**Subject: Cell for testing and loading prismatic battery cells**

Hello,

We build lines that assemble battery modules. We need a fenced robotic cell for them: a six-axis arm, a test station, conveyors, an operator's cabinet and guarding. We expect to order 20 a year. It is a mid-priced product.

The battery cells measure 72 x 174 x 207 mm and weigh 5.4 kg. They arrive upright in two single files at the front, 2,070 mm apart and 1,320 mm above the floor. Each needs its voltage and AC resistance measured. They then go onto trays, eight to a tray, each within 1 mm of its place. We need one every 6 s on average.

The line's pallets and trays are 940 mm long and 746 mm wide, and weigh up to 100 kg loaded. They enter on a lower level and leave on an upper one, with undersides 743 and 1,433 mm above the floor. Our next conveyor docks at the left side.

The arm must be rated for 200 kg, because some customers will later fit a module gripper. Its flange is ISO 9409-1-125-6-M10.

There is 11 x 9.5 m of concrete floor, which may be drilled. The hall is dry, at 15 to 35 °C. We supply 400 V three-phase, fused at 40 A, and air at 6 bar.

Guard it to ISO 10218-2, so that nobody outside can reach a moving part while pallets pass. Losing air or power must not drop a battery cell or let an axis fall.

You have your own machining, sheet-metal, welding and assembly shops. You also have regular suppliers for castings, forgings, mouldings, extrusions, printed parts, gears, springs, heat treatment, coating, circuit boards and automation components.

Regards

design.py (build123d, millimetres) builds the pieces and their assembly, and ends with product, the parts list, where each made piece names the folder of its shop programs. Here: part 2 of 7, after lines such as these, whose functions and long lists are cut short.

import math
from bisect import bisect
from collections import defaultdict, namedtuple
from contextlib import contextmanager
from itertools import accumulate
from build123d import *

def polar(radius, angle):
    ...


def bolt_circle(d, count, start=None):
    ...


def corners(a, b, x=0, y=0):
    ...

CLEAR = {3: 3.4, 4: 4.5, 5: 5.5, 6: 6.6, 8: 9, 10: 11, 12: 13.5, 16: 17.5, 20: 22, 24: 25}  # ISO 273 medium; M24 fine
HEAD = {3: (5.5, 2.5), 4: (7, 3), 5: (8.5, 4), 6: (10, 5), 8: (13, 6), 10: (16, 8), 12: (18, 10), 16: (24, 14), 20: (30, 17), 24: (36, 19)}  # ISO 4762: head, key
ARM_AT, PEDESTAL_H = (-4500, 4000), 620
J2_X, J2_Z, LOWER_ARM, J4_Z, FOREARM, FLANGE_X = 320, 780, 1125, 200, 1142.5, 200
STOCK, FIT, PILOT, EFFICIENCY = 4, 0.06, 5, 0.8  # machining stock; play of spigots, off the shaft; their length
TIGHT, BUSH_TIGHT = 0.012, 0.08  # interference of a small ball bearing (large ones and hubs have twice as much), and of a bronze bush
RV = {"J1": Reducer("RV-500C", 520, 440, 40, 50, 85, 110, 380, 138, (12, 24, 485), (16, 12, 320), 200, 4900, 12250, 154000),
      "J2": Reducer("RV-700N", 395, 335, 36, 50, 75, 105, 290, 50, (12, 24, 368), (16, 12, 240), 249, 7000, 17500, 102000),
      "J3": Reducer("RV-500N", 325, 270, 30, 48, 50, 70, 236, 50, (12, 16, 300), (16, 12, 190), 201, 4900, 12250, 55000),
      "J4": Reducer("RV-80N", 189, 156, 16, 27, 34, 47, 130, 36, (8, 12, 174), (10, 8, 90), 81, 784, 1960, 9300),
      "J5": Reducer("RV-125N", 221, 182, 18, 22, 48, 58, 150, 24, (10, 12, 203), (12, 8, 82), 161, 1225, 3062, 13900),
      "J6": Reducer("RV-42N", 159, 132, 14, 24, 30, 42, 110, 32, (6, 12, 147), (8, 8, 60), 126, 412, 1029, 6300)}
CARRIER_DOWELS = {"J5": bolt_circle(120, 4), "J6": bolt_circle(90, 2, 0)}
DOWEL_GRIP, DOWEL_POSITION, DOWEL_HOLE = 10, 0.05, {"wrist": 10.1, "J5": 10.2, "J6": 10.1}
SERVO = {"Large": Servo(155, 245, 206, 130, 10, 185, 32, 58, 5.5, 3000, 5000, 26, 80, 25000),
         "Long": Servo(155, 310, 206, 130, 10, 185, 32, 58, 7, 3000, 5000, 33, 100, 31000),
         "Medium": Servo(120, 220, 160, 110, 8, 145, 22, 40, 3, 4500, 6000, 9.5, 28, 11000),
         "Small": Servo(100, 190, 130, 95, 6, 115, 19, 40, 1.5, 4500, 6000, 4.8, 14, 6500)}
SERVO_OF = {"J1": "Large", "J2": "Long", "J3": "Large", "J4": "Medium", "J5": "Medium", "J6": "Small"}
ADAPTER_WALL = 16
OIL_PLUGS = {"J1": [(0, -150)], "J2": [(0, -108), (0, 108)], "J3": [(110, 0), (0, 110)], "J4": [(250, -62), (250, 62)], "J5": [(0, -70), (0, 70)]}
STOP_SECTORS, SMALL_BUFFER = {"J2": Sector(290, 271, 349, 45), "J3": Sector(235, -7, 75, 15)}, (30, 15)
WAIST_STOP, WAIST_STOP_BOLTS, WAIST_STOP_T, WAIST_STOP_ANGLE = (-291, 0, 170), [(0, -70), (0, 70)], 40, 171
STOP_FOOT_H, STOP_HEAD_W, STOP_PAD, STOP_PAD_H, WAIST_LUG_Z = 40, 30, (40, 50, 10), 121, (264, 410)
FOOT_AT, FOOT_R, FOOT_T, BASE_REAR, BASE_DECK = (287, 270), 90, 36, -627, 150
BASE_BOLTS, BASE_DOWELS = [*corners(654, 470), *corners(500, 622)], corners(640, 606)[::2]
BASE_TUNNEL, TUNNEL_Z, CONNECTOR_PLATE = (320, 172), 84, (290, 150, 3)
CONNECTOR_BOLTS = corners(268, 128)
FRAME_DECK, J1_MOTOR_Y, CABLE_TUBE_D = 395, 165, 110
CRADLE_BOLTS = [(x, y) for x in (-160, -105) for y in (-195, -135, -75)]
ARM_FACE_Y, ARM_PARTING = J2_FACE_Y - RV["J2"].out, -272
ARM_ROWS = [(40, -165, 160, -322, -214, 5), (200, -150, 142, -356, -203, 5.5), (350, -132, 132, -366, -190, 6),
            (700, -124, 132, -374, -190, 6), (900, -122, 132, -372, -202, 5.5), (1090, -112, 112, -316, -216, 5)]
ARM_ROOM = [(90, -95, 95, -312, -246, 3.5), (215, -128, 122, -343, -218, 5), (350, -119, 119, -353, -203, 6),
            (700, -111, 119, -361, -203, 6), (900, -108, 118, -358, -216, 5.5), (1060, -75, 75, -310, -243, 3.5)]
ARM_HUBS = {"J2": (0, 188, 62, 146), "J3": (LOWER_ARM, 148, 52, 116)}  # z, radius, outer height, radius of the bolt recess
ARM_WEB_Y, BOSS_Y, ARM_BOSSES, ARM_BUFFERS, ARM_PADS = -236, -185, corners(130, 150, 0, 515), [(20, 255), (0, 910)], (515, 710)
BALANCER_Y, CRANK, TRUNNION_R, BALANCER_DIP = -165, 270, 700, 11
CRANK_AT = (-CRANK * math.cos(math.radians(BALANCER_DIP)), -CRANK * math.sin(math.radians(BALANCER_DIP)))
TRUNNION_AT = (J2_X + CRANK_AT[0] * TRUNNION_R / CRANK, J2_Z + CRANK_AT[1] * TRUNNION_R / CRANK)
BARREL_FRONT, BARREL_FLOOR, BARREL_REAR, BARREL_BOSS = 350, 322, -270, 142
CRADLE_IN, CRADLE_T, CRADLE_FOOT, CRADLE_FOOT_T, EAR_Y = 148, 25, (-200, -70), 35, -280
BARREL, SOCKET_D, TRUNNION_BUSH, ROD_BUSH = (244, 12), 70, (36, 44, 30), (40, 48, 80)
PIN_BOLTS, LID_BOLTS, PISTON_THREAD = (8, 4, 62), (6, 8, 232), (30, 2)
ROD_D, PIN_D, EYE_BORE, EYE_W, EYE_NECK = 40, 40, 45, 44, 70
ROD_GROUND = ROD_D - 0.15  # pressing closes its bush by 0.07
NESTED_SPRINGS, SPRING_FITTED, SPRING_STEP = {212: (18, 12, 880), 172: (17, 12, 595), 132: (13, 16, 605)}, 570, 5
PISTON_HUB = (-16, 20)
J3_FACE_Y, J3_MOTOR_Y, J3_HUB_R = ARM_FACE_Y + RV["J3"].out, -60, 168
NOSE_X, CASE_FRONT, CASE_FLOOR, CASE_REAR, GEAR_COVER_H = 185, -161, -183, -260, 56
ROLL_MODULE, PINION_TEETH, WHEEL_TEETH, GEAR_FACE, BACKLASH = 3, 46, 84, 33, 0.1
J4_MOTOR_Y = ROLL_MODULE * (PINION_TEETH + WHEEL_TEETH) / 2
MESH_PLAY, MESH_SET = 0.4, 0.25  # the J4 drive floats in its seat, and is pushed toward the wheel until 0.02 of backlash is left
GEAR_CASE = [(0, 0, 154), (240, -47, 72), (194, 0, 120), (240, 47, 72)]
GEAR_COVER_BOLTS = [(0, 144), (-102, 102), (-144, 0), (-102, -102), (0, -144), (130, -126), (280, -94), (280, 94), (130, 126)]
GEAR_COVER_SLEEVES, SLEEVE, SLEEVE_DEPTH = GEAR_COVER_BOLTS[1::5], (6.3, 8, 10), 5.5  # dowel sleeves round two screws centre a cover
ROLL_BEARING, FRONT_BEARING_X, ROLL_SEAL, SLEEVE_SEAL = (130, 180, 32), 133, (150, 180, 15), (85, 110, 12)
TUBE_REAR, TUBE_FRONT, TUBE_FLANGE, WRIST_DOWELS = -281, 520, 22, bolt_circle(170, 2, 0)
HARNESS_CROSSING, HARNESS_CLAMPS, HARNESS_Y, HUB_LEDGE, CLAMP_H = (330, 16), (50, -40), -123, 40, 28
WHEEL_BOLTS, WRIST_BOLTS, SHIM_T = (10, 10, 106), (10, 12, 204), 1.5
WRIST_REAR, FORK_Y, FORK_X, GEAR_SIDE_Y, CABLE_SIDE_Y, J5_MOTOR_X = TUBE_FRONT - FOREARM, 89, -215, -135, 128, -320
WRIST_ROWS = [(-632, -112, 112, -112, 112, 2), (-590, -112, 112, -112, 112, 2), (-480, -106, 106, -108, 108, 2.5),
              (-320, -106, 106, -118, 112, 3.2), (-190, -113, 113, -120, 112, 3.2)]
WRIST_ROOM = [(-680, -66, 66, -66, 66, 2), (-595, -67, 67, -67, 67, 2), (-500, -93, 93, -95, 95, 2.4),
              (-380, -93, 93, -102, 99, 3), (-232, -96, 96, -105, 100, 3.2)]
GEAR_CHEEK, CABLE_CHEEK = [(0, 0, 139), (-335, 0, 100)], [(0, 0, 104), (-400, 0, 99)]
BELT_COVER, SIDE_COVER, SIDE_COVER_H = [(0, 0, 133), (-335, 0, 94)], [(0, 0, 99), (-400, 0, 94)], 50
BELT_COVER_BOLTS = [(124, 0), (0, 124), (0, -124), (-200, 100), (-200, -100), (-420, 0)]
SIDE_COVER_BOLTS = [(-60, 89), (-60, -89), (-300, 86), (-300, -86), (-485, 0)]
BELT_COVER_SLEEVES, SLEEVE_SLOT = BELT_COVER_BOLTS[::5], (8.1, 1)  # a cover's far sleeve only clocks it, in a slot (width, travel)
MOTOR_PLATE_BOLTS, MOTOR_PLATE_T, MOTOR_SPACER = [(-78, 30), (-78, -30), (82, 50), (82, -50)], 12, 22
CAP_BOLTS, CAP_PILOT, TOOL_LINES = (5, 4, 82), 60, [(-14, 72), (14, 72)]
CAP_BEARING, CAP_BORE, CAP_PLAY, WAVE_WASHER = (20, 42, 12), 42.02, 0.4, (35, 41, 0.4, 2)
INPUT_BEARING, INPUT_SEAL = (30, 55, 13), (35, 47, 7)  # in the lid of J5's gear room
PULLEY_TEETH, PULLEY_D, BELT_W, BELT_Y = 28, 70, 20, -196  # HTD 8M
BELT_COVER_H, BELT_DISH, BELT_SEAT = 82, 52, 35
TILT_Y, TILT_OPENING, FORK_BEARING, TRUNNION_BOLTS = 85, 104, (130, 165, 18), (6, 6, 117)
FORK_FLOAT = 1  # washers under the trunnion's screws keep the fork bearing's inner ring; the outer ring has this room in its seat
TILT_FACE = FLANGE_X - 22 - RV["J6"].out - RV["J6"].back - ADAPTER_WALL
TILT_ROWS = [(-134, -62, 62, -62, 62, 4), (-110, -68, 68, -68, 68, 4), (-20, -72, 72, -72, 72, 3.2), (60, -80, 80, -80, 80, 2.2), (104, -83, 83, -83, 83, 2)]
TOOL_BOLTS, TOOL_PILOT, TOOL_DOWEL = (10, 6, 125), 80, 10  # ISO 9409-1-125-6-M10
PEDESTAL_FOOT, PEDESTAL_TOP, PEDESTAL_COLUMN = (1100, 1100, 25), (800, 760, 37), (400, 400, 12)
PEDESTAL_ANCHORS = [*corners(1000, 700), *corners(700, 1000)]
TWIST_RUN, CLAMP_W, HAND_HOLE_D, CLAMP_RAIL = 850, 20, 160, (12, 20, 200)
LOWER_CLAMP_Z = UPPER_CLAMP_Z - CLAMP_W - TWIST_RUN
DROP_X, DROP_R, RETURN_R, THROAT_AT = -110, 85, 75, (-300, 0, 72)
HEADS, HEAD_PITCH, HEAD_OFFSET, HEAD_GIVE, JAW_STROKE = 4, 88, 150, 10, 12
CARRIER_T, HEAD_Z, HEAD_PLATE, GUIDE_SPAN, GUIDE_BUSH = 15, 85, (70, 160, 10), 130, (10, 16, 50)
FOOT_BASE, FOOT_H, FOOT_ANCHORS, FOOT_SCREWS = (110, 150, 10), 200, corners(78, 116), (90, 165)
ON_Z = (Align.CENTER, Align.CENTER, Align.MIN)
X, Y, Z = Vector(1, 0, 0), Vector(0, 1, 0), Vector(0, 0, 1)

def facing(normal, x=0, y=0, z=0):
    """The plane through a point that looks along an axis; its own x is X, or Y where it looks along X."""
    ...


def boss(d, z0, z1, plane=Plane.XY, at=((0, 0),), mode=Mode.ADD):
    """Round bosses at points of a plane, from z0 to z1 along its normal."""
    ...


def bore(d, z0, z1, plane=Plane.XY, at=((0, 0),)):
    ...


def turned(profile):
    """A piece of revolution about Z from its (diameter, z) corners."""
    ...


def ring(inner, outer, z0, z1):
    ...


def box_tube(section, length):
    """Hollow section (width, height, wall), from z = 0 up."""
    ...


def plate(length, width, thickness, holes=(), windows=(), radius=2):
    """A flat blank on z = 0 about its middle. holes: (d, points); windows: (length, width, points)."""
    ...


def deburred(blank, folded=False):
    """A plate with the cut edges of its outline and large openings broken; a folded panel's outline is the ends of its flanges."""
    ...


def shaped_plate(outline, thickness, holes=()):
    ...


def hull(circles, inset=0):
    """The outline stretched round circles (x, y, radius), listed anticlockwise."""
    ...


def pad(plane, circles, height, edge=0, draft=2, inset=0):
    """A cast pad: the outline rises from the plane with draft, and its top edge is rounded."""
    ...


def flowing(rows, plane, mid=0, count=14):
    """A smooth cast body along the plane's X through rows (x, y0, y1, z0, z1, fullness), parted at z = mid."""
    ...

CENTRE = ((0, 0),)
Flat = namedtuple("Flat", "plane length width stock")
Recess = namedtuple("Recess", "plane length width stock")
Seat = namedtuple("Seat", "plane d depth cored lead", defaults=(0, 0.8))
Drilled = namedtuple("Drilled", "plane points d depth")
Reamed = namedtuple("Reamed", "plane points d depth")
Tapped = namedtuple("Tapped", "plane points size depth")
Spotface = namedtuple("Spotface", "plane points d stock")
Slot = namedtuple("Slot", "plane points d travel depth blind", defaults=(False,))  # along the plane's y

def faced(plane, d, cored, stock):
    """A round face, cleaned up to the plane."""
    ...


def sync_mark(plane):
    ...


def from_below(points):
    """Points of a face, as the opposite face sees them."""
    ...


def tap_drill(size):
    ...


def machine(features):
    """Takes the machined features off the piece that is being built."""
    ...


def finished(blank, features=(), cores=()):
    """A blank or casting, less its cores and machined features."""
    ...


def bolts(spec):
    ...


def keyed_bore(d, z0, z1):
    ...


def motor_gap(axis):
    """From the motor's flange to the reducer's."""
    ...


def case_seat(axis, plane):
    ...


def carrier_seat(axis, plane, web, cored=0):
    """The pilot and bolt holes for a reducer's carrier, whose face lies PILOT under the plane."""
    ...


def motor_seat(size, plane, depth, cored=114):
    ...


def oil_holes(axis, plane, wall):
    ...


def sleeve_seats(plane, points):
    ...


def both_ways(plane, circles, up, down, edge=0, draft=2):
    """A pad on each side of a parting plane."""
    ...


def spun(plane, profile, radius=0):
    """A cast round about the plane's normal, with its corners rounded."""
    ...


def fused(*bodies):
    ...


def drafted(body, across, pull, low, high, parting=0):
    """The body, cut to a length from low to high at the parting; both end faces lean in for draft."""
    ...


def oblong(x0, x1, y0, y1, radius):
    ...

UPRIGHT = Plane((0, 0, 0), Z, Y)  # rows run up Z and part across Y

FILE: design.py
def lower_arm_casting():
    parting, inner = facing(-Y, y=ARM_PARTING), ARM_FACE_Y + PILOT + STOCK - ARM_PARTING
    with BuildPart() as arm:
        add(flowing(ARM_ROWS, UPRIGHT, ARM_PARTING))
        for z, radius, outer, _ in ARM_HUBS.values():
            add(both_ways(parting, [(0, z, radius)], outer, inner, 12, 3))
        add(both_ways(parting, [(*CRANK_AT, 48), (*polar(-120, BALANCER_DIP), 66)], ARM_PARTING - EAR_Y + STOCK, inner - 1, 6, 3))
        for x, z, r in [*[(x, z, 48) for x, z in ARM_BUFFERS], *[(x, z, 20) for x, z in ARM_BOSSES]]:
            add(pad(facing(Y, x, -215, z), [(0, 0, r)], 33, 3, 6))
        add([pad(facing(Y, 0, -198, z), [(0, 0, 40)], 12, 2, 10) for z in ARM_PADS])
        add(spun(facing(X, 0, ARM_PARTING, 760), [(0, 124), (64, 124), (52, 138), (0, 141)]))
        add([pad(facing(-Y, 0, -190, z), [(0, 0, 80)], 24, 4, 5) for z in (0, LOWER_ARM)], mode=Mode.SUBTRACT)
    recesses = [spun(facing(-Y, 0, ARM_WEB_Y - 3, z), [(0, 0), (2 * r - 4, 0), (2 * r, 33), (2 * r - 10, 160), (0, 160)], 6) for z, _, _, r in ARM_HUBS.values()]
    ear = [fused(*both_ways(parting, [circle], 50, 110, draft=1)) for circle in ((*CRANK_AT, 16), (*polar(-195, BALANCER_DIP), 26))]
    return arm.part, [fused(flowing(ARM_ROOM, UPRIGHT, ARM_PARTING), *recesses), *ear]


def arm_face(x, z, y=ARM_FACE_Y + PILOT):
    return facing(Y, x, y, z)


EAR_BACK = facing(-Y, CRANK_AT[0], EAR_Y, CRANK_AT[1])
LOWER_ARM_FEATURES = [
    *[f for axis, (z, r, *_) in ARM_HUBS.items() for f in (faced(arm_face(0, z), 2 * r, 150, 5), *carrier_seat(axis, arm_face(0, z), 36, 150))],
    Recess(arm_face(-228, -40), 198, 160, 5), Flat(arm_face(0, 415, BOSS_Y), 200, 420, 7), Seat(arm_face(*CRANK_AT), PIN_D, 86, 28),
    faced(arm_face(*ARM_BUFFERS[1], BOSS_Y), 100, 0, 4), Tapped(arm_face(0, 0, BOSS_Y), from_below(ARM_BOSSES), 10, 11),
    Tapped(arm_face(0, 0, BOSS_Y), from_below(ARM_BUFFERS), 20, 40), *[sync_mark(facing(X, r - 2.5, ARM_FACE_Y - 15, z)) for z, r, *_ in ARM_HUBS.values()],
    *[Spotface(facing(-Y, 0, ARM_WEB_Y, z), bolts(RV[axis].hub_bolts), 28, 5) for axis, (z, *_) in ARM_HUBS.items()], faced(EAR_BACK, 70, 0, 5)]


def make_lower_arm():
    blank, cores = lower_arm_casting()
    return finished(blank, LOWER_ARM_FEATURES, cores)


def roll_plane(x, y=0, way=X):
    return facing(way, x, y, J4_Z)


def housing_casting():
    case = Solid.extrude(roll_plane(CASE_REAR - 12) * hull(GEAR_CASE), X * 120)
    hub = Solid.extrude(facing(-Y) * hull([(0, 0, J3_HUB_R), (135, J4_Z, HUB_LEDGE), (-135, J4_Z, HUB_LEDGE)]), -Y * 160)
    barrel = spun(roll_plane(0), [(0, -200), (256, -200), (256, -150), (232, -138), (232, 128), (252, 140), (252, 205), (0, 205)], 4)
    with BuildPart() as housing:
        add(drafted(barrel, X, Z, -300, NOSE_X + 6, J4_Z))
        add(drafted(case, X, Z, CASE_REAR - 6, CASE_FRONT + 1, J4_Z))
        add(drafted(hub, Y, Z, J3_FACE_Y - 11, J3_MOTOR_Y + 10, J4_Z))
        add(pad(facing(Z, z=J4_Z + 90), [(60, 0, 26), (-185, 0, 44)], 44, 8, 8))
        add(pad(facing(Z, z=J4_Z + 40), [(NOSE_X - 30, -92, 24)], 74, 6, 3))  # lug for a dress pack
    room = fused(pad(roll_plane(CASE_REAR - 60), GEAR_CASE, CASE_FLOOR - CASE_REAR + 57, 6, 1, 18))
    with BuildPart() as core:
        add(room)
        add(spun(roll_plane(0), [(0, CASE_REAR - STOCK), (204, CASE_REAR - STOCK), (212, -170), (0, -170)]), mode=Mode.SUBTRACT)
        add(spun(roll_plane(0), [(0, -290), (166, -290), (166, -170), (200, -130), (200, 100), (166, 120), (166, 250), (0, 253)]))
    under, land = facing(-Z, z=J4_Z), Solid.extrude(facing(-Y) * hull([(0, 0, J3_HUB_R + 2), (50, J4_Z, 40), (-50, J4_Z, 40)]), -Y * 160)
    shoulders = finished(pad(under, oblong(-156, 215, 78, 220, 8), 190, draft=1), cores=[land, Solid.make_cylinder(128, 600, roll_plane(-300))])
    gearbox = fused(spun(facing(-Y), [(0, 82), (262, 84), (262, 160), (0, 160)]),
                    pad(under, oblong(-150, 150, 3 - J3_FACE_Y, 230, 5), 345, draft=1), shoulders)
    return housing.part, [core.part, gearbox]


J3_FACE, J3_MOTOR, HOUSING_NOSE = facing(-Y, y=J3_FACE_Y), facing(Y, y=J3_MOTOR_Y), roll_plane(NOSE_X)
CLAMP_SEATS = [facing(Z, x, HARNESS_Y, J4_Z + HUB_LEDGE) for x in HARNESS_CLAMPS]
CASE_BACK, J4_FLOOR = roll_plane(CASE_REAR, way=-X), roll_plane(CASE_FLOOR, J4_MOTOR_Y, -X)


def adapter_pilot(axis):
    return SERVO[SERVO_OF[axis]].corner + 1


HOUSING_TOOLING = [Drilled(J4_FLOOR, bolts(RV["J4"].case_bolts)[:3] + bolts(RV["J4"].case_bolts)[-3:], tap_drill(8), 26)]  # open, to hold it on the machine's table
HOUSING_FEATURES = [
    Recess(facing(-Y, 0, J3_FACE_Y, 35), 310, 420, 12), faced(J3_FACE, 346, 300, 12), *case_seat("J3", J3_FACE),
    Recess(facing(Y, 0, J3_MOTOR_Y, -2), 164, 164, 10), *motor_seat("Large", J3_MOTOR, 32, 0), Spotface(J3_MOTOR, OIL_PLUGS["J3"], 20, 10), *oil_holes("J3", J3_MOTOR, 28),
    Flat(roll_plane(CASE_REAR, 80, -X), 490, 330, 7), Seat(CASE_BACK, ROLL_BEARING[1], ROLL_BEARING[2], 160), Tapped(CASE_BACK, GEAR_COVER_BOLTS, 6, 18),
    sleeve_seats(CASE_BACK, GEAR_COVER_SLEEVES), sync_mark(facing(X, J3_HUB_R, J3_FACE_Y + 10)), sync_mark(facing(Z, NOSE_X - 10, 0, J4_Z + 126)),
    Seat(roll_plane(CASE_REAR, J4_MOTOR_Y, -X), RV["J4"].rim + 3, CASE_FLOOR - CASE_REAR, 150, 0), Seat(J4_FLOOR.offset(4), 156, 4, 0, 0),
    Seat(J4_FLOOR, adapter_pilot("J4"), 24), Tapped(J4_FLOOR, bolts(RV["J4"].case_bolts), 8, 13),
    faced(HOUSING_NOSE, 262, 155, 7), Seat(HOUSING_NOSE, ROLL_BEARING[1], NOSE_X - FRONT_BEARING_X, 160),
    *[Tapped(seat, CENTRE, 6, 13) for seat in CLAMP_SEATS]]


def make_arm_housing():
    blank, cores = housing_casting()
    return finished(blank, HOUSING_FEATURES + HOUSING_TOOLING, cores)


def wrist_casting():
    with BuildPart() as wrist:
        add(drafted(flowing(WRIST_ROWS, facing(Y)), X, Y, WRIST_REAR - 5.5, 0))
        add(pad(facing(-Y), GEAR_CHEEK, STOCK - GEAR_SIDE_Y, 4))
        add(pad(facing(Y), CABLE_CHEEK, STOCK + CABLE_SIDE_Y, 4))
    with BuildPart() as fork:
        extrude(hull(oblong(FORK_X, 200, -FORK_Y, FORK_Y, 30)), 180, both=True)
        add(pad(facing(-Y), [(0, 0, 89)], 180, draft=1))
        add(pad(facing(Y), [(0, 0, 76)], 170, draft=1))
    room = fused(flowing(WRIST_ROOM, facing(Y)), pad(facing(-Y, J5_MOTOR_X), oblong(-72, 68, -66, 66, 10), 180, draft=1),
                 pad(facing(Y), [(-330, 0, 56), (-410, 0, 56)], 170, draft=1))
    return wrist.part, [fork.part, room]


GEAR_SIDE, CABLE_SIDE, WRIST_BACK = facing(-Y, y=GEAR_SIDE_Y), facing(Y, y=CABLE_SIDE_Y), facing(-X, WRIST_REAR)
J5_SHOULDER = facing(-Y, y=PILOT - TILT_Y - RV["J5"].out + RV["J5"].flange)
J5_MOTOR = facing(-Y, J5_MOTOR_X, GEAR_SIDE_Y)
WRIST_FEATURES = [
    Flat(facing(-Y, -150, GEAR_SIDE_Y), 600, 290, 7), Seat(GEAR_SIDE, RV["J5"].rim + 2, J5_SHOULDER.origin.Y - GEAR_SIDE_Y, 165),
    Seat(J5_SHOULDER, RV["J5"].spigot, 33, 165), Tapped(J5_SHOULDER, bolts(RV["J5"].case_bolts), 10, 20),
    Tapped(GEAR_SIDE, BELT_COVER_BOLTS, 6, 18), sleeve_seats(GEAR_SIDE, BELT_COVER_SLEEVES), Tapped(J5_MOTOR, MOTOR_PLATE_BOLTS, 6, 18),
    Flat(facing(Y, -200, CABLE_SIDE_Y), 620, 220, 7), Seat(CABLE_SIDE, FORK_BEARING[1], FORK_BEARING[2] + FORK_FLOAT, 140),
    Seat(CABLE_SIDE.offset(-FORK_BEARING[2] - FORK_FLOAT), 157, 22, 140, 0), Tapped(CABLE_SIDE, SIDE_COVER_BOLTS, 6, 18),
    *[Recess(facing(Y * s, WRIST_REAR - 12, -s / 2), 24, 250, 113) for s in (-1, 1)],
    Tapped(WRIST_BACK, bolts(WRIST_BOLTS), 10, 21), Reamed(WRIST_BACK, WRIST_DOWELS, DOWEL_HOLE["wrist"], 12), sync_mark(facing(Z, 0, FORK_Y + 8, 100.5)),
    Tapped(facing(Y, -575, 113), CENTRE, 12, 16), Tapped(facing(Y, 112, -FORK_Y, -52), CENTRE, 8, 12)]  # for a dress pack


def make_wrist_housing():
    blank, cores = wrist_casting()
    return finished(blank, WRIST_FEATURES, cores)


def tilt_casting():
    reach = TILT_Y + STOCK
    with BuildPart() as tilt:
        add(drafted(flowing(TILT_ROWS, Plane.XY), X, Z, -132, TILT_FACE + 5))
        add(drafted(Solid.make_cylinder(85, 200, facing(Y, y=-100)), Y, Z, -reach - 1, reach + 1))
    room = fused(spun(facing(X), [(0, -118), (118, -116), (118, 150), (0, 152)], 10), spun(facing(Y), [(0, 0), (96, 0), (96, 140), (0, 142)]))
    return tilt.part, [room]


TILT_NOSE, TILT_DRIVE, TILT_IDLE, TILT_WEB = facing(X, TILT_FACE), facing(-Y, y=-TILT_Y), facing(Y, y=TILT_Y), facing(Y, y=-66)
TILT_DOWEL_HOLES = Reamed(TILT_DRIVE.offset(-PILOT), CARRIER_DOWELS["J5"], DOWEL_HOLE["J5"], DOWEL_GRIP + 0.5)
TILT_FEATURES = [
    Flat(TILT_DRIVE, 180, 180, 8), *carrier_seat("J5", TILT_DRIVE, 16),
    Flat(TILT_IDLE, 180, 180, 8), Seat(TILT_IDLE, TILT_OPENING, 62, 90), Tapped(TILT_IDLE, bolts(TRUNNION_BOLTS), 6, 24),
    Spotface(TILT_WEB, bolts(RV["J5"].hub_bolts), 21, 40), TILT_DOWEL_HOLES,
    Flat(TILT_NOSE, 180, 180, 8), Seat(TILT_NOSE, adapter_pilot("J6"), 26, 110), Tapped(TILT_NOSE, bolts(RV["J6"].case_bolts), 6, 13)]
TILT_HOLES = [Drilled(facing(-Z, z=-86), from_below(TOOL_LINES), 11, 40), sync_mark(facing(Z, 0, TILT_Y - 7, 85)),
              *[Tapped(facing(Y, x, y, 40), CENTRE, 8, 11) for x, y in ((-80, 68), (80, 73))]]  # for a dress pack


def make_tilt_housing():
    blank, cores = tilt_casting()
    return finished(blank, TILT_FEATURES + TILT_HOLES, cores)


ALONG_X = facing(X)
TUBE_TURNED = [(128, TUBE_REAR), (130, TUBE_REAR + 1), (130, CASE_REAR + 36), (129, CASE_REAR + 40), (129, FRONT_BEARING_X - 6), (130, FRONT_BEARING_X - 2),
               (130, FRONT_BEARING_X + ROLL_BEARING[2]), (148, FRONT_BEARING_X + ROLL_BEARING[2]), (ROLL_SEAL[0], FRONT_BEARING_X + ROLL_BEARING[2] + 2),
               (ROLL_SEAL[0], NOSE_X + 3), (242, NOSE_X + 3), (244, NOSE_X + 4), (244, NOSE_X + 30)]
TUBE_NOSE, TUBE_NECK_D = facing(X, TUBE_FRONT), 186
TUBE_FEATURES = [Drilled(TUBE_NOSE, bolts(WRIST_BOLTS), CLEAR[10], TUBE_FLANGE), Reamed(TUBE_NOSE, WRIST_DOWELS, TOOL_DOWEL, 12),
                 Tapped(facing(-X, TUBE_REAR), bolts(WHEEL_BOLTS), 10, 24), sync_mark(facing(Z, NOSE_X + 11, 0, 122))]


def tube_casting():
    back = TUBE_FRONT - TUBE_FLANGE
    outside = spun(ALONG_X, [(0, -300), (137, -300), (137, 150), (158, 160), (158, 177), (250, NOSE_X), (250, 204), (226, 216), (200, 320), (182, 420),
                             (182, back - 7), (224, back - 3), (224, 545), (0, 545)])
    with BuildPart() as tube:
        add(drafted(outside, X, Z, TUBE_REAR - 4, TUBE_FRONT + 5))
        add(drafted(pad(facing(Y, y=75), [(255, 0, 34), (330, 0, 30)], 50, draft=8), Y, Z, 0, 113))
    return tube.part, [spun(ALONG_X, [(0, -350), (80, -350), (80, -240), (96, -210), (96, 184), (188, 228), (172, 320), (152, 440), (128, 490), (128, 600), (0, 600)])]


def make_forearm_tube():
    blank, cores = tube_casting()
    back = TUBE_FRONT - TUBE_FLANGE
    chips = [turned([(0, -320), (0, TUBE_REAR), *TUBE_TURNED, (270, TUBE_TURNED[-1][1]), (270, -320)]), ring(TUBE_NECK_D, 240, back - 12, back),
             ring(100, 240, TUBE_FRONT, TUBE_FRONT + 10)]
    return finished(blank, TUBE_FEATURES, cores + [ALONG_X.location * chip for chip in chips])


def cover_casting(outline, height, edge, screw_points, boss_d, draft=3):
    """A dished cover on z = 0, with stock on its rim, and its core, which leaves a boss at each screw."""
    rim = Plane.XY.offset(-3)
    with BuildPart() as core:
        add(pad(rim, outline, height - 4, edge - 7, 3, 8))
        bore(boss_d, -3, height, at=screw_points)
        add(pad(facing(-Z, z=-3), outline, 20, draft=3, inset=8))
    return pad(rim, outline, height + 3, edge, draft), core.part


def cover_sleeve_seats(points):
    near, far = points
    return [Seat(facing(-Z, *near), SLEEVE[1], SLEEVE_DEPTH, 0, 0.3), Slot(Plane(far, Y, -Z), CENTRE, *SLEEVE_SLOT, SLEEVE_DEPTH, blind=True)]


def cover_features(outline, points, seat, seat_d):
    box = hull(outline).bounding_box()
    return [Flat(facing(-Z, box.center().X), box.size.X + 6, box.size.Y + 6, 7), Spotface(facing(Z, z=seat), points, seat_d, 30), Drilled(facing(Z, z=seat), points, CLEAR[6], seat)]


SEAL_SEAT, PLUG_SEAT, CAP_SEAT = facing(Z, z=GEAR_COVER_H + 6), facing(Z, z=GEAR_COVER_H + 4), facing(Z, z=BELT_COVER_H)
GEAR_COVER_FEATURES = [*cover_features(GEAR_CASE, GEAR_COVER_BOLTS, 30, 20), faced(SEAL_SEAT, 60, 0, 7), Seat(SEAL_SEAT, SLEEVE_SEAL[1], 15),
                       Spotface(PLUG_SEAT, OIL_PLUGS["J4"], 28, 3), Tapped(PLUG_SEAT, OIL_PLUGS["J4"], 10, 15), *cover_sleeve_seats(GEAR_COVER_SLEEVES)]
SIDE_COVER_FEATURES = cover_features(SIDE_COVER, SIDE_COVER_BOLTS, 20, 20)
BELT_COVER_FEATURES = [*cover_features(BELT_COVER, BELT_COVER_BOLTS, BELT_SEAT, 11), faced(CAP_SEAT, 118, 0, 7), Seat(CAP_SEAT, CAP_PILOT, 9),
                       Tapped(CAP_SEAT, bolts(CAP_BOLTS), 5, 10), *cover_sleeve_seats(BELT_COVER_SLEEVES)]


def gear_cover_casting():
    dish, room = cover_casting(GEAR_CASE, GEAR_COVER_H, 18, GEAR_COVER_BOLTS, 26)
    return fused(dish, *[pad(facing(Z, z=GEAR_COVER_H - 2), [circle], 8, draft=8) for circle in [(0, 0, 68), *[(*at, 13) for at in OIL_PLUGS["J4"]]]]), [room]


def side_cover_casting():
    dish, room = cover_casting(SIDE_COVER, SIDE_COVER_H - 3, 20, SIDE_COVER_BOLTS, 26)
    panel, under = (pad(facing(Z, z=SIDE_COVER_H - z), SIDE_COVER, 5, draft=30, inset=inset) for z, inset in ((5, 27), (12, 32)))
    return fused(dish, panel), [fused(room, under)]


def belt_cover_casting():
    dish, room = cover_casting(BELT_COVER, BELT_DISH, 14, BELT_COVER_BOLTS, 18, draft=1.5)
    run, level = [(0, 0, 68), (J5_MOTOR_X, 0, 56)], facing(Z, z=BELT_COVER_H - 40)
    outside = fused(dish, pad(level, run, 39.5, 8, 4), pad(level, [(0, 0, 58)], 43, draft=2))
    return outside, [fused(room, pad(level, run, 33, 3, 4, 8))]


def make_gear_cover():
    blank, cores = gear_cover_casting()
    return finished(blank, GEAR_COVER_FEATURES, cores)


def make_side_cover():
    blank, cores = side_cover_casting()
    return finished(blank, SIDE_COVER_FEATURES, cores)


def make_belt_cover():
    blank, cores = belt_cover_casting()
    return finished(blank, BELT_COVER_FEATURES, cores)


# ---------------------------------------------------------------- arm: turned and cut pieces
CABLE_TUBE, CABLE_TUBE_L, CABLE_TUBE_END = (112, 6), FRAME_DECK - BASE_DECK + 25, 20


def tube_end(d):
    """A turned end of the cable tube, from its tip: a lead-in, the seat and a shoulder."""
    return [(d - 2, 0), (d, 3), (d, CABLE_TUBE_END), (CABLE_TUBE[0], CABLE_TUBE_END)]


def make_cable_tube():
    """Its foot is pressed into the base; J1's seal runs on its hardened head."""
    inside = CABLE_TUBE[0] - 2 * CABLE_TUBE[1]
    return turned([(inside, 0), *tube_end(CABLE_TUBE_D + BUSH_TIGHT), *[(d, CABLE_TUBE_L - z) for d, z in reversed(tube_end(CABLE_TUBE_D))], (inside, CABLE_TUBE_L)])

def adapter_profile(axis):
    """On the reducer's own Z: the case's flange bears at z = 0 and the motor's on the far side."""
    r, m, back, pilot = RV[axis], SERVO[SERVO_OF[axis]], -motor_gap(axis), adapter_pilot(axis) - (2 * MESH_PLAY if axis == "J4" else FIT)
    return [(m.pilot + 1, back), (pilot - 1, back), (pilot, back + 0.5), (pilot, back + PILOT), (r.rim, back + PILOT), (r.rim, 0),
            (r.spigot + 1, 0), (r.spigot, -0.5), (r.spigot, -r.back - 2), (m.pilot, -r.back - 2), (m.pilot, back + 0.5)]


J6_PLUGS = [facing(Y * s, y=s * RV["J6"].rim / 2, z=-33) for s in (-1, 1)]  # grease goes in at one and out at the other
# J4's reducer shares the oil and the plugs of the gear room, by a port above, a port below and the pinion's bore
J4_PORTS, J4_PORT_D, PINION_BORE = [facing(Y * s, y=s * RV["J4"].rim / 2, z=-35) for s in (-1, 1)], 8, 20


def adapter_features(axis):
    r, m = RV[axis], SERVO[SERVO_OF[axis]]
    radial = {"J4": [Drilled(port, CENTRE, J4_PORT_D, (r.rim - m.pilot) / 2 + 3) for port in J4_PORTS],
              "J6": [*[Tapped(seat, CENTRE, 8, 36) for seat in J6_PLUGS], sync_mark(facing(Y, y=r.rim / 2, z=-8))]}[axis]
    return [Drilled(Plane.XY, bolts(r.case_bolts), CLEAR[r.case_bolts[0]], r.back + ADAPTER_WALL),
            Tapped(facing(-Z, z=-motor_gap(axis)), bolt_circle(m.circle, 4), m.bolt, 15), *radial]


def make_motor_adapter(axis):
    return finished(turned(adapter_profile(axis)), adapter_features(axis))


def tooth_gaps(teeth, z0, z1, phase=0.5):
    """What the hob takes from a blank: involute gaps, the first one phase pitches from +X."""
    pitch = ROLL_MODULE * teeth / 2
    base, root, tip = pitch * math.cos(math.radians(20)), pitch - 1.25 * ROLL_MODULE, pitch + ROLL_MODULE + 0.5

    def half_gap(r):
        def involute(radius):
            angle = math.acos(min(base / radius, 1))
            return math.tan(angle) - angle
        return math.degrees(math.pi / 2 / teeth + BACKLASH / 2 / pitch + involute(r) - involute(pitch))
    radii = [root + (tip - root) * k / 4 for k in range(5)]
    left, right = ([Vector(*polar(r, s * half_gap(r)), z0) for r in radii] for s in (1, -1))
    gap = Face(Wire([Edge.make_spline(left), Edge.make_line(left[-1], right[-1]), Edge.make_spline(right), Edge.make_line(right[0], left[0])]))
    return [Rot(0, 0, (k + phase) * 360 / teeth) * Solid.extrude(gap, Z * (z1 - z0)) for k in range(teeth)]


# The roll gears have Z toward the rear and z = 0 at the front of their teeth.
GEAR_X = CASE_FLOOR - ADAPTER_WALL - RV["J4"].back - RV["J4"].out
WHEEL_TIP, PINION_TIP, WHEEL_HUB, WHEEL_WEB = ROLL_MODULE * (WHEEL_TEETH + 2), ROLL_MODULE * (PINION_TEETH + 2), GEAR_X - CASE_REAR + SHIM_T, GEAR_X - TUBE_REAR
WHEEL_PROFILE = [(132, WHEEL_HUB), (148, WHEEL_HUB), (148, 0), (WHEEL_TIP, 0), (WHEEL_TIP, GEAR_FACE), (SLEEVE_SEAL[0], GEAR_FACE), (SLEEVE_SEAL[0], 49), (83, 51),
                 (74, 51), (72, 50), (72, WHEEL_WEB), (130 + FIT, WHEEL_WEB), (130 + FIT, WHEEL_HUB + 1)]
PINION_PROFILE = [(PINION_BORE, -4), (RV["J4"].bore - 1, -4), (RV["J4"].bore - FIT, -3.5), (RV["J4"].bore - FIT, 0), (PINION_TIP, 0), (PINION_TIP, GEAR_FACE), (PINION_BORE, GEAR_FACE)]
GEAR_SEAT = facing(Z, z=GEAR_FACE - 11)
WHEEL_FEATURES = [Spotface(GEAR_SEAT, bolts(WHEEL_BOLTS), 18, 11), Drilled(GEAR_SEAT, bolts(WHEEL_BOLTS), CLEAR[10], GEAR_FACE - 11 - WHEEL_WEB)]
PINION_FEATURES = [Spotface(GEAR_SEAT, bolts(RV["J4"].hub_bolts), 18, 11), Drilled(GEAR_SEAT, bolts(RV["J4"].hub_bolts), CLEAR[10], GEAR_FACE - 11)]


def make_roll_wheel():
    return finished(turned(WHEEL_PROFILE), WHEEL_FEATURES, [tooth_gaps(WHEEL_TEETH, 0, GEAR_FACE)])


def make_roll_shim():
    """Bought 3 thick, and peeled to the measured gap plus 0.05, which preloads the taper bearings."""
    return ring(ROLL_BEARING[0] + 0.2, 148, WHEEL_HUB - SHIM_T, WHEEL_HUB)


def make_roll_pinion():
    return finished(turned(PINION_PROFILE), PINION_FEATURES, [tooth_gaps(PINION_TEETH, 0, GEAR_FACE, 0)])


TRUNNION_L = CABLE_SIDE_Y - TILT_Y
FORK_TRUNNION_PROFILE = [(80, -PILOT), (TILT_OPENING - 1, -PILOT), (TILT_OPENING - FIT, 0.5 - PILOT), (TILT_OPENING - FIT, 0), (138, 0), (138, TRUNNION_L - FORK_BEARING[2]),
                         (FORK_BEARING[0], TRUNNION_L - FORK_BEARING[2]), (FORK_BEARING[0], TRUNNION_L - 1), (FORK_BEARING[0] - 1, TRUNNION_L), (88, TRUNNION_L), (80, TRUNNION_L - 4)]
FORK_TRUNNION_FEATURES = [Drilled(facing(Z, z=TRUNNION_L), bolts(TRUNNION_BOLTS), CLEAR[6], TRUNNION_L)]


def make_fork_trunnion():
    return finished(turned(FORK_TRUNNION_PROFILE), FORK_TRUNNION_FEATURES)


TOOL_FLANGE_PROFILE = [(0, -22), (RV["J6"].hub, -22), (RV["J6"].hub, -26.5), (RV["J6"].hub + 1, -27), (156, -27), (160, -25), (160, -1), (158, 0),
                       (TOOL_PILOT + 2, 0), (TOOL_PILOT, -1), (TOOL_PILOT, -6), (0, -6)]
FLANGE_SEAT, DOWEL_AT = facing(Z, z=-14.5), [(TOOL_BOLTS[2] / 2, 0)]
FLANGE_DOWEL_HOLES = Reamed(facing(-Z, z=-22), CARRIER_DOWELS["J6"], DOWEL_HOLE["J6"], DOWEL_GRIP + 0.5)
TOOL_FLANGE_FEATURES = [Tapped(Plane.XY, bolts(TOOL_BOLTS), 10, 15), Reamed(Plane.XY, DOWEL_AT, TOOL_DOWEL, 12),
                        Spotface(FLANGE_SEAT, bolts(RV["J6"].hub_bolts), 15, 9), Drilled(facing(Z, z=-6), bolts(RV["J6"].hub_bolts), CLEAR[8], 16),
                        FLANGE_DOWEL_HOLES, sync_mark(facing(Y, y=80, z=-18))]


def make_tool_flange():
    return finished(turned(TOOL_FLANGE_PROFILE), TOOL_FLANGE_FEATURES)


# The gear lid shuts the back of J5's reducer, on whose own Z it is drawn, and centres the input shaft on it
LID_FLANGE_Z, LID_BEARING_Z, LID_FACE = -30, -32, facing(-Z, z=-35)
GEAR_LID_PROFILE = [(RV["J5"].spigot + 1, 0), (RV["J5"].rim, 0), (RV["J5"].rim, LID_FLANGE_Z), (182, LID_FLANGE_Z), (178, -35), (72, -35), (72, -45),
                    (INPUT_BEARING[1] + 1, -45), (INPUT_BEARING[1], -44.5), (INPUT_BEARING[1], LID_BEARING_Z), (INPUT_SEAL[1], LID_BEARING_Z),
                    (INPUT_SEAL[1], -24.5), (INPUT_SEAL[1] + 1, -24), (RV["J5"].spigot, -24), (RV["J5"].spigot, -0.5)]
GEAR_LID_HOLES = [Drilled(Plane.XY, bolts(RV["J5"].case_bolts), CLEAR[10], -LID_FLANGE_Z), Tapped(LID_FACE, OIL_PLUGS["J5"], 10, 15)]


def make_gear_lid():
    return finished(turned(GEAR_LID_PROFILE), GEAR_LID_HOLES)


def make_dowel_sleeve():
    return ring(SLEEVE[0], SLEEVE[1] + 2 * TIGHT, -SLEEVE[2] / 2, SLEEVE[2] / 2)


CAP_FLOOR = 7 + WAVE_WASHER[3]
BEARING_CAP_PROFILE = [(0, CAP_FLOOR), (CAP_BORE, CAP_FLOOR), (CAP_BORE, -4.5), (43, -5), (CAP_PILOT - CAP_PLAY - 1, -5), (CAP_PILOT - CAP_PLAY, -4.5),
                       (CAP_PILOT - CAP_PLAY, 0), (116, 0), (116, 8), (106, 13), (0, 13)]
BEARING_CAP_FEATURES = [Spotface(facing(Z, z=7), bolts(CAP_BOLTS), 10, 7), Drilled(facing(Z, z=7), bolts(CAP_BOLTS), CLEAR[5], 7)]


def make_bearing_cap():
    return finished(turned(BEARING_CAP_PROFILE), BEARING_CAP_FEATURES)


def make_wave_washer():
    """Three waves, 3.5 high when free; drawn 0.2 into the bearing's ring."""
    inner, outer, sheet, height = WAVE_WASHER
    rise = height + 0.2 - sheet
    rims = [Edge.make_spline([Vector(*polar(d / 2, a), z + rise * math.sin(math.radians(1.5 * a)) ** 2) for a in range(0, 360, 15)], periodic=True)
            for d, z in ((inner, 0), (outer, 0), (outer, sheet), (inner, sheet))]
    with BuildPart() as washer:
        add(Solid(Shell([Face.make_surface_from_curves(a, b) for a, b in zip(rims, rims[1:] + rims[:1])])))
    return washer.part


MOTOR_PLATE_TAPS = [Tapped(facing(Z, z=MOTOR_PLATE_T), bolt_circle(SERVO["Medium"].circle, 4), 8, MOTOR_PLATE_T + 3)]


def make_motor_plate():
    with BuildPart() as piece:
        extrude(hull([(-78, -30, 10), (-20, -20, 54), (82, -50, 12), (82, 50, 12), (-20, 20, 54), (-78, 30, 10)]), MOTOR_PLATE_T)
        bore(SERVO["Medium"].pilot + 0.5, 0, MOTOR_PLATE_T)
        machine(MOTOR_PLATE_TAPS + MOTOR_PLATE_HOLES)
    return piece.part


MOTOR_PLATE_HOLES = [Drilled(facing(Z, z=MOTOR_PLATE_T), MOTOR_PLATE_BOLTS, 10, MOTOR_PLATE_T)]  # 2 each way, to slip the belt on and tension it


def pulley(hub):
    """The motor's has a hub and flanges; the belt slides onto the reducer's from the side."""
    half = BELT_W / 2 + 2
    with BuildPart() as piece:
        Cylinder(PULLEY_D / 2, 2 * half)
        with PolarLocations(PULLEY_D / 2 - 0.6, PULLEY_TEETH):
            Cylinder(2.6, 2 * half, mode=Mode.SUBTRACT)
        for s in (-1, 1) if hub else ():
            boss(PULLEY_D + 6, s * (half - 1.5), s * half)
        boss(44, -half - hub, 0)
        keyed_bore(SERVO["Medium"].shaft - (0 if hub else 2 * TIGHT), -half - hub, half)
    return piece.part


PULLEY_SCREW = facing(Y, y=22, z=-18.5)


def make_motor_pulley():
    return finished(pulley(13), [Drilled(PULLEY_SCREW, CENTRE, 6, 13)])


def make_reducer_pulley():
    return pulley(0)


def loop(span, d, thickness, width):
    """A belt or chain on two wheels of diameter d, at the origin and at x = span."""
    with BuildPart() as piece:
        with BuildSketch(Plane.XY.offset(-width / 2)), Locations((span / 2, 0)):
            SlotCenterToCenter(abs(span), d + 2 * thickness)
            SlotCenterToCenter(abs(span), d, mode=Mode.SUBTRACT)
        extrude(amount=width)
    return piece.part


def make_wrist_belt():
    return loop(J5_MOTOR_X, PULLEY_D + 0.1, 2.6, BELT_W)


def make_oil_plug():
    with BuildPart() as plug:
        boss(15, 0, 4)
        boss(10, -9, 0)
        with BuildSketch(Plane.XY.offset(4)):
            RegularPolygon(2.5, 6, major_radius=False)
        extrude(amount=-5, mode=Mode.SUBTRACT)
    return plug.part


def make_grease_plug():
    with BuildPart() as plug:
        boss(8, -8, 0)
        with BuildSketch():
            RegularPolygon(2, 6, major_radius=False)
        extrude(amount=-3, mode=Mode.SUBTRACT)
    return plug.part


def make_grease_nipple():
    with BuildPart() as nipple:
        add(turned([(2, -5.5), (6, -5.5), (6, 3), (4.5, 5), (6.5, 7), (6.5, 8), (4.5, 10), (2, 10)]))
        with BuildSketch():
            RegularPolygon(3.5, 6, major_radius=False)
            Circle(1, mode=Mode.SUBTRACT)
        extrude(amount=3)
    return nipple.part


def make_sealing_cap():
    d = RV["J2"].bore
    return turned([(0, 0), (d, 0), (d, -10), (d - 5, -10), (d - 5, -2), (0, -2)])


def make_grommet(d):
    return turned([(d - 6, -14), (d, -14), (d, 0), (d + 8, 0), (d + 8, 3), (d, 3), (d - 6, 0)])


def make_harness_clamp():
    with BuildPart() as clamp:
        boss(46, -CLAMP_W / 2, CLAMP_W / 2, facing(X, z=CLAMP_H))
        boss(11, 0, CLAMP_H)
        boss(6, -10, 0)
        bore(39, -CLAMP_W / 2, CLAMP_W / 2, facing(X, z=CLAMP_H))
    return clamp.part


def make_arm_buffer():
    return turned([(0, -24), (20, -24), (20, 0), (86, 0), (86, 18), (70, 28), (0, 28)])


def make_small_buffer():
    d, height = SMALL_BUFFER
    return turned([(0, -10), (8, -10), (8, 0), (d, 0), (d, height - 3), (d - 6, height), (0, height)])


# The waist stop is cut from plate: X runs across the base and Y up.
WAIST_PADS = [Plane((s * STOP_HEAD_W / 2, STOP_PAD_H, WAIST_STOP_T / 2), Z, X * s) for s in (-1, 1)]
WAIST_STOP_HOLES = [Drilled(facing(Y, 0, STOP_FOOT_H, WAIST_STOP_T / 2), [(y, 0) for _, y in WAIST_STOP_BOLTS], CLEAR[16], STOP_FOOT_H)]


def make_waist_stop():
    """Its neck tapers, so that it yields over its whole length before the screws or the lug give."""
    head = [(STOP_HEAD_W / 2, STOP_PAD_H + s * STOP_PAD[1] / 2) for s in (-1, 1)]
    half = [(92, 0), (92, STOP_FOOT_H), (33, STOP_FOOT_H), (23, STOP_FOOT_H + 10), *head]
    return finished(shaped_plate(half + [(-x, y) for x, y in reversed(half)], WAIST_STOP_T), WAIST_STOP_HOLES)


def make_stop_pad():
    return plate(*STOP_PAD)


def sector_bolts(axis):
    _, start, end, _ = STOP_SECTORS[axis]
    return [(x, y) for x, y in bolts(RV[axis].case_bolts) if (math.degrees(math.atan2(y, x)) - start) % 360 < end - start]


# Going forward, the lower arm's buffer meets J2's sector; going back, the balancer's eye meets a buffer on the sector's other edge.
SECTOR_BUFFER = Plane((*polar(CRANK, STOP_SECTORS["J2"].start), STOP_SECTORS["J2"].thickness / 2), Z, (*polar(1, STOP_SECTORS["J2"].start - 90), 0))


def sector_holes(axis):
    thickness = STOP_SECTORS[axis].thickness
    return [Drilled(facing(Z, z=thickness), sector_bolts(axis), CLEAR[12], thickness), *[Tapped(SECTOR_BUFFER, CENTRE, 8, 13)] * (axis == "J2")]


def make_stop_sector(axis):
    radius, start, end, thickness = STOP_SECTORS[axis]
    with BuildPart() as sector:
        with BuildSketch():
            with BuildLine():
                inner, outer = (CenterArc((0, 0), r, start, end - start) for r in (RV[axis].spigot / 2 + 2, radius))
                Line(inner @ 0, outer @ 0)
                Line(inner @ 1, outer @ 1)
            make_face()
        extrude(amount=thickness, dir=Z)
        machine(sector_holes(axis))
    return sector.part


# The balancer's frame has its origin on the trunnions and X toward the crank pin.
BARREL_BORE = BARREL[0] - 2 * BARREL[1]
BARREL_FEATURES = [Seat(facing(Y * s, y=s * BARREL[0] / 2), SOCKET_D, 20, 0, 0) for s in (1, -1)]
BARREL_TAPS = [Tapped(facing(-X, BARREL_REAR), bolts(LID_BOLTS), 6, 14)]
SPRING_PILOTS = [outside - 2 * wire - 1 for outside, (wire, *_) in NESTED_SPRINGS.items()]
SPRING_SEATS = [(d, SPRING_STEP * (k + rise)) for k, d in enumerate(SPRING_PILOTS) for rise in (0, 1)]
BALANCER_HEAD_PROFILE = [(ROD_BUSH[1], -52), (76, -52), (76, -SPRING_SEATS[-1][1]), *[(d, -z) for d, z in reversed(SPRING_SEATS)],
                         (BARREL_BORE - 2.6, 0), (BARREL_BORE - 0.6, 1), (BARREL_BORE - 0.6, 5), (BARREL[0], 5), (BARREL[0], 12), (200, 22),
                         (84, BARREL_FRONT - BARREL_FLOOR), (ROD_BUSH[1] + 2, BARREL_FRONT - BARREL_FLOOR), (ROD_BUSH[1], BARREL_FRONT - BARREL_FLOOR - 1)]
BALANCER_LID_PROFILE = [(0, -3), (BARREL_BORE - 2.6, -3), (BARREL_BORE - 0.6, -2), (BARREL_BORE - 0.6, 0), (BARREL[0] + 4, 0), (BARREL[0] + 4, 10), (214, 10), (190, 16), (0, 16)]
# In the vent plug's thread a jacking screw pushes the rod out, to put the crank pin in or take it out
BALANCER_LID_HOLES = [Drilled(facing(Z, z=10), bolts(LID_BOLTS), CLEAR[6], 10), Tapped(facing(Z, z=16), CENTRE, 16, 24)]
PISTON_PROFILE = [(PISTON_THREAD[0], PISTON_HUB[0]), (80, PISTON_HUB[0]), (BARREL_BORE - 6, -12), (BARREL_BORE - 6, 0), *SPRING_SEATS,
                  (SPRING_PILOTS[-1] - 6, PISTON_HUB[1]), (PISTON_THREAD[0], PISTON_HUB[1])]
ROD_L = TRUNNION_R - CRANK - EYE_NECK - BARREL_FLOOR + SPRING_FITTED - PISTON_HUB[1]
ROD_END = [(PISTON_THREAD[0] - 3, 34), (PISTON_THREAD[0], 32.5), (PISTON_THREAD[0], 0), (ROD_D - 2, 0), (ROD_GROUND, -2)]
ROD_PROFILE = [(0, -34), *[(d, -z) for d, z in ROD_END], *[(d, ROD_L + z) for d, z in reversed(ROD_END)], (0, ROD_L + 34)]
ROD_RELIEF = (PISTON_THREAD[0] - 3, 4)
PIN_REACH = CRADLE_IN + CRADLE_T - BARREL_BOSS - 0.3
# The pins' journals are hardened and ground. A nipple in each head feeds the groove of its bush from the unloaded side
TRUNNION_JOURNAL, CRANK_JOURNAL, GREASE_GROOVE = TRUNNION_BUSH[0] - 0.2, EYE_BORE - FIT, (4, 1)


def grease_way(head, middle, journal, side):
    return [Tapped(facing(Z, z=head), CENTRE, 6, 8), Drilled(facing(Z, z=head), CENTRE, tap_drill(6), head - middle + 3),
            Drilled(facing(side, z=middle).offset(journal / 2), CENTRE, 3, journal / 2)]


TRUNNION_PIN_PROFILE = [(0, -PIN_REACH - 28), (TRUNNION_BUSH[0] - 2, -PIN_REACH - 28), (TRUNNION_JOURNAL, -PIN_REACH - 27), (TRUNNION_JOURNAL, -PIN_REACH),
                        (PIN_D + 1.8, -PIN_REACH), (PIN_D + 1.8, 0), (80, 0), (80, 9), (78, 10), (0, 10)]
TRUNNION_GREASE = grease_way(10, -PIN_REACH - TRUNNION_BUSH[2] / 2, TRUNNION_JOURNAL, X)
TRUNNION_PIN_FEATURES = [Drilled(facing(Z, z=10), bolts(PIN_BOLTS), CLEAR[8], 10), *TRUNNION_GREASE]
EAR_T, EYE_TOP = ARM_FACE_Y + PILOT - EAR_Y, BALANCER_Y + EYE_W / 2 + 0.5 - ARM_FACE_Y - PILOT
CRANK_PIN_PROFILE = [(0, -EAR_T), (PIN_D - 2, -EAR_T), (PIN_D - FIT, 1 - EAR_T), (PIN_D - FIT, 0), (CRANK_JOURNAL, 0), (CRANK_JOURNAL, EYE_TOP), (58, EYE_TOP), (58, EYE_TOP + 5),
                     (56, EYE_TOP + 6), (0, EYE_TOP + 6)]
CRANK_GREASE = grease_way(EYE_TOP + 6, EYE_TOP - 0.5 - EYE_W / 2, CRANK_JOURNAL, -X)
CRANK_PIN_FEATURES = [Tapped(facing(-Z, z=-EAR_T), CENTRE, 16, 30), *CRANK_GREASE]


def make_balancer_tube():
    return finished(ALONG_X.location * ring(BARREL_BORE, BARREL[0], BARREL_REAR, BARREL_FLOOR + 5), BARREL_FEATURES + BARREL_TAPS)


def make_balancer_head():
    return turned(BALANCER_HEAD_PROFILE)


def make_balancer_lid():
    return finished(turned(BALANCER_LID_PROFILE), BALANCER_LID_HOLES)


def make_vent_plug():
    return turned([(4, -10), (16, -10), (16, 0), (22, 0), (22, 6), (4, 6)])


def make_balancer_piston():
    return turned(PISTON_PROFILE)


def make_balancer_rod():
    d, width = ROD_RELIEF
    return finished(turned(ROD_PROFILE), cores=[ring(d, ROD_D, -width, 0), ring(d, ROD_D, ROD_L, ROD_L + width)])


def make_balancer_spring(outside):
    return ring(outside - 2 * NESTED_SPRINGS[outside][0], outside, 0, SPRING_FITTED - 2 * SPRING_STEP * list(NESTED_SPRINGS).index(outside) - ROD_OUT)


SOCKET_PROFILE = [(TRUNNION_BUSH[1], -32), (SOCKET_D - 2.3, -32), (SOCKET_D - 0.3, -31), (SOCKET_D - 0.3, 0), (TRUNNION_BUSH[1] + 1, 0), (TRUNNION_BUSH[1], -0.5)]


def make_trunnion_socket():
    return turned(SOCKET_PROFILE)


def grease_groove(d, plane):
    width, depth = GREASE_GROOVE
    bore(d + 2 * depth, -width / 2, width / 2, plane)


def make_trunnion_bush():
    d, od, length = TRUNNION_BUSH
    with BuildPart() as bush:
        add(ring(d, od + BUSH_TIGHT, -length, 0))
        grease_groove(d, Plane.XY.offset(-length / 2))
    return bush.part


def make_rod_bush():
    return ring(ROD_BUSH[0], ROD_BUSH[1] + BUSH_TIGHT, -ROD_BUSH[2], 0)


def make_rod_eye():
    with BuildPart() as eye:
        boss(92, -EYE_W / 2, EYE_W / 2, facing(Y))
        boss(EYE_W - 1, -EYE_NECK, 0)
        bore(EYE_BORE, -EYE_W, EYE_W, facing(Y))
        grease_groove(EYE_BORE, facing(Y))
        bore(PISTON_THREAD[0], -EYE_NECK, 38 - EYE_NECK)
    return eye.part


def make_trunnion_pin():
    return finished(turned(TRUNNION_PIN_PROFILE), TRUNNION_PIN_FEATURES)


def make_crank_pin():
    return finished(turned(CRANK_PIN_PROFILE), CRANK_PIN_FEATURES)


def make_pin_plate():
    return ring(CLEAR[16], 62, 0, 8)


# A cradle cheek lies along X from its eye down to the foot plate.
CHEEK_RUN = Vector(sum(CRADLE_FOOT) / 2 - TRUNNION_AT[0], FRAME_DECK + CRADLE_FOOT_T - TRUNNION_AT[1])
CHEEK_LEAN = math.degrees(math.atan2(CHEEK_RUN.Y, CHEEK_RUN.X))
CHEEK_FEATURES = [Seat(facing(Z, z=CRADLE_T), PIN_D + 2, CRADLE_T + 0.5, 0, 0)]
CHEEK_TAPS = [Tapped(facing(Z, z=CRADLE_T), bolts(PIN_BOLTS), 8, CRADLE_T + 3)]


def make_cradle_cheek():
    heel, toe = ((CHEEK_RUN + Vector(s * 57, 0)).rotate(Axis.Z, -CHEEK_LEAN) for s in (-1, 1))
    with BuildPart() as cheek:
        with BuildSketch():
            with BuildLine():
                Polyline((0, -48), heel, toe, (0, 48))
                ThreePointArc((0, 48), (-48, 0), (0, -48))
            make_face()
        extrude(amount=CRADLE_T)
        machine(CHEEK_FEATURES + CHEEK_TAPS)
    return cheek.part


CRADLE_HOLES = [Drilled(facing(Z, -sum(CRADLE_FOOT) / 2, -BALANCER_Y, CRADLE_FOOT_T), CRADLE_BOLTS, CLEAR[16], CRADLE_FOOT_T)]


def make_cradle_foot():
    """Its inner end carries the rail of the harness's upper clamp."""
    return finished(plate(CRADLE_FOOT[1] - CRADLE_FOOT[0], 2 * (CLAMP_H - BALANCER_Y), CRADLE_FOOT_T, radius=8), CRADLE_HOLES)


BASE_SOCKETS, AIR_INLET, BOARD_AT, BOARD_SIZE, BOARD_HOLES = [(-80, 0), (-4, -22)], (-4, 34), (72, 0), (90, 90, 1.6), corners(80, 80)
POWER_INSERT, POWER_BOLTS, POWER_PINS = (66, 90), corners(78, 104), [(x, y) for y in (-26, 0, 26) for x in (-13, 13)]
PLATE_BOXES, BOX_BOLTS = {"Backup battery": (76, -40), "Brake release": (76, 40)}, [(-41, -12), (41, 12)]
BOX_LEADS = [(x, 1.25 * y) for x, y in PLATE_BOXES.values()]
LINK_PLUG, BATTERY_PLUG, RESOLVER_PLUGS = (-24, 39), (-6, 39), [(22 * (k % 3 - 1), -30 - 9 * (k // 3)) for k in range(6)]
PLATE_FACE = facing(Z, z=CONNECTOR_PLATE[2])
PLATE_SCREWS = [(x + a, y + b) for (x, y), holes in ((BASE_SOCKETS[0], POWER_BOLTS), *[(at, BOX_BOLTS) for at in PLATE_BOXES.values()]) for a, b in holes]
PLATE_TAPS = [Tapped(PLATE_FACE, [(BOARD_AT[0] + x, y) for x, y in BOARD_HOLES], 3, 5), Tapped(PLATE_FACE, PLATE_SCREWS, 4, 5)]


def make_connector_plate():
    holes = [(CLEAR[6], CONNECTOR_BOLTS), (40.5, BASE_SOCKETS[1:]), (16.5, [AIR_INLET]), (7, BOX_LEADS)]
    return finished(plate(*CONNECTOR_PLATE, holes, [(POWER_INSERT[0] + 1, POWER_INSERT[1] + 1, BASE_SOCKETS[:1])], radius=8), PLATE_TAPS)


def make_power_socket():
    with BuildPart() as socket:
        add(plate(88, 118, 5, [(CLEAR[4], POWER_BOLTS)], radius=4))
        with BuildSketch(Plane.XY.offset(-17)):
            RectangleRounded(*POWER_INSERT, 8)
        extrude(amount=49)
    return socket.part


def plate_box(height, buttons=()):
    with BuildPart() as box:
        add(plate(92, 40, 5, [(CLEAR[4], BOX_BOLTS)], radius=4))
        Box(72, 40, height, align=ON_Z)
        if buttons:
            boss(11, height, height + 3, at=buttons)
    return box.part


def make_backup_battery():
    return plate_box(58)


def make_brake_release():
    return plate_box(24, [(x, y) for x in (-22, 0, 22) for y in (-9, 9)])


def bulkhead(d, wall):
    return turned([(0, -wall - 14), (d, -wall - 14), (d, 0), (d + 10, 0), (d + 10, 4), (d, 4), (d, 0.8 * d), (0, 0.8 * d)])


def make_base_socket():
    return bulkhead(40, CONNECTOR_PLATE[2])


def make_air_inlet():
    return finished(bulkhead(16, CONNECTOR_PLATE[2]), [Drilled(facing(Z, z=20), CENTRE, 8, 50)])


def make_lock_nut(d):
    with BuildPart() as nut:
        with BuildSketch():
            RegularPolygon(d / 2 + 3, 6, major_radius=False)
            Circle(d / 2, mode=Mode.SUBTRACT)
        extrude(amount=5)
    return nut.part


def make_nut_m16():
    with BuildPart() as nut:
        with BuildSketch():
            RegularPolygon(12, 6, major_radius=False)
            Circle(8, mode=Mode.SUBTRACT)
        extrude(amount=14.8)
    return nut.part


def make_standoff(d, length):
    with BuildPart() as post:
        with BuildSketch():
            RegularPolygon(HEAD[d][0] / 2, 6, major_radius=False)
        extrude(amount=length)
        boss(d, -d, 0)
        bore(d, length - 2.5 * d, length)
    return post.part


def make_measurement_board():
    return plate(*BOARD_SIZE, [(3.2, BOARD_HOLES)])


def make_pedestal_foot():
    return plate(*PEDESTAL_FOOT, [(26, PEDESTAL_ANCHORS), (300, CENTRE)], radius=40)


PEDESTAL_FACE = facing(Z, z=PEDESTAL_TOP[2])
PEDESTAL_TAPS = [Tapped(PEDESTAL_FACE, BASE_BOLTS, 24, PEDESTAL_TOP[2] + 7), Reamed(PEDESTAL_FACE, BASE_DOWELS, 20, 21)]
COLUMN_H = PEDESTAL_H - PEDESTAL_FOOT[2] - PEDESTAL_TOP[2]
HAND_HOLE = Seat(facing(-Y, 0, -PEDESTAL_COLUMN[1] / 2, PEDESTAL_H - PEDESTAL_FOOT[2] + LOWER_CLAMP_Z), HAND_HOLE_D, PEDESTAL_COLUMN[2] + 0.5, lead=0)
COLUMN_REAR, CLAMP_XS = PEDESTAL_COLUMN[2] - PEDESTAL_COLUMN[0] / 2, (-2 * RETURN_R, 0)
CLAMP_RAIL_TAPS = [Tapped(facing(-X, -CLAMP_RAIL[0] / 2), from_below([(0, x - COLUMN_REAR) for x in CLAMP_XS]), 6, CLAMP_RAIL[0] + 2)]


def make_pedestal_top():
    return finished(deburred(plate(*PEDESTAL_TOP, [(300, CENTRE)], radius=40)), PEDESTAL_TAPS)


def make_pedestal_column():
    return finished(box_tube(PEDESTAL_COLUMN, COLUMN_H), [HAND_HOLE])


def make_clamp_rail():
    """One is welded by its end to the inside of the column's rear wall, the other along the end of the cradle's foot."""
    with BuildPart() as rail:
        Box(*CLAMP_RAIL, align=ON_Z)
        machine(CLAMP_RAIL_TAPS)
    return rail.part


def make_pedestal_rib():
    return shaped_plate([(0, 20), (20, 0), (300, 0), (300, 30), (160, COLUMN_H - 30), (160, COLUMN_H), (20, COLUMN_H), (0, COLUMN_H - 20)], 12)


def make_anchor(d):
    """A wedge anchor for the concrete floor, with its washer and nut; z = 0 is the face that they clamp."""
    with BuildPart() as anchor:
        with BuildSketch():
            RegularPolygon(0.75 * d, 6, major_radius=False)
        extrude(amount=d)
        boss(2 * d, 0, 0.15 * d)
        boss(d, -{8: FOOT_BASE, 20: PEDESTAL_FOOT}[d][2], 1.4 * d)  # drawn down to the floor, without its length in the concrete
    return anchor.part


# ---------------------------------------------------------------- gripper
HEAD_XS = [(k - (HEADS - 1) / 2) * HEAD_PITCH for k in range(HEADS)]
GUIDES = [(0, -GUIDE_SPAN / 2), (0, GUIDE_SPAN / 2)]
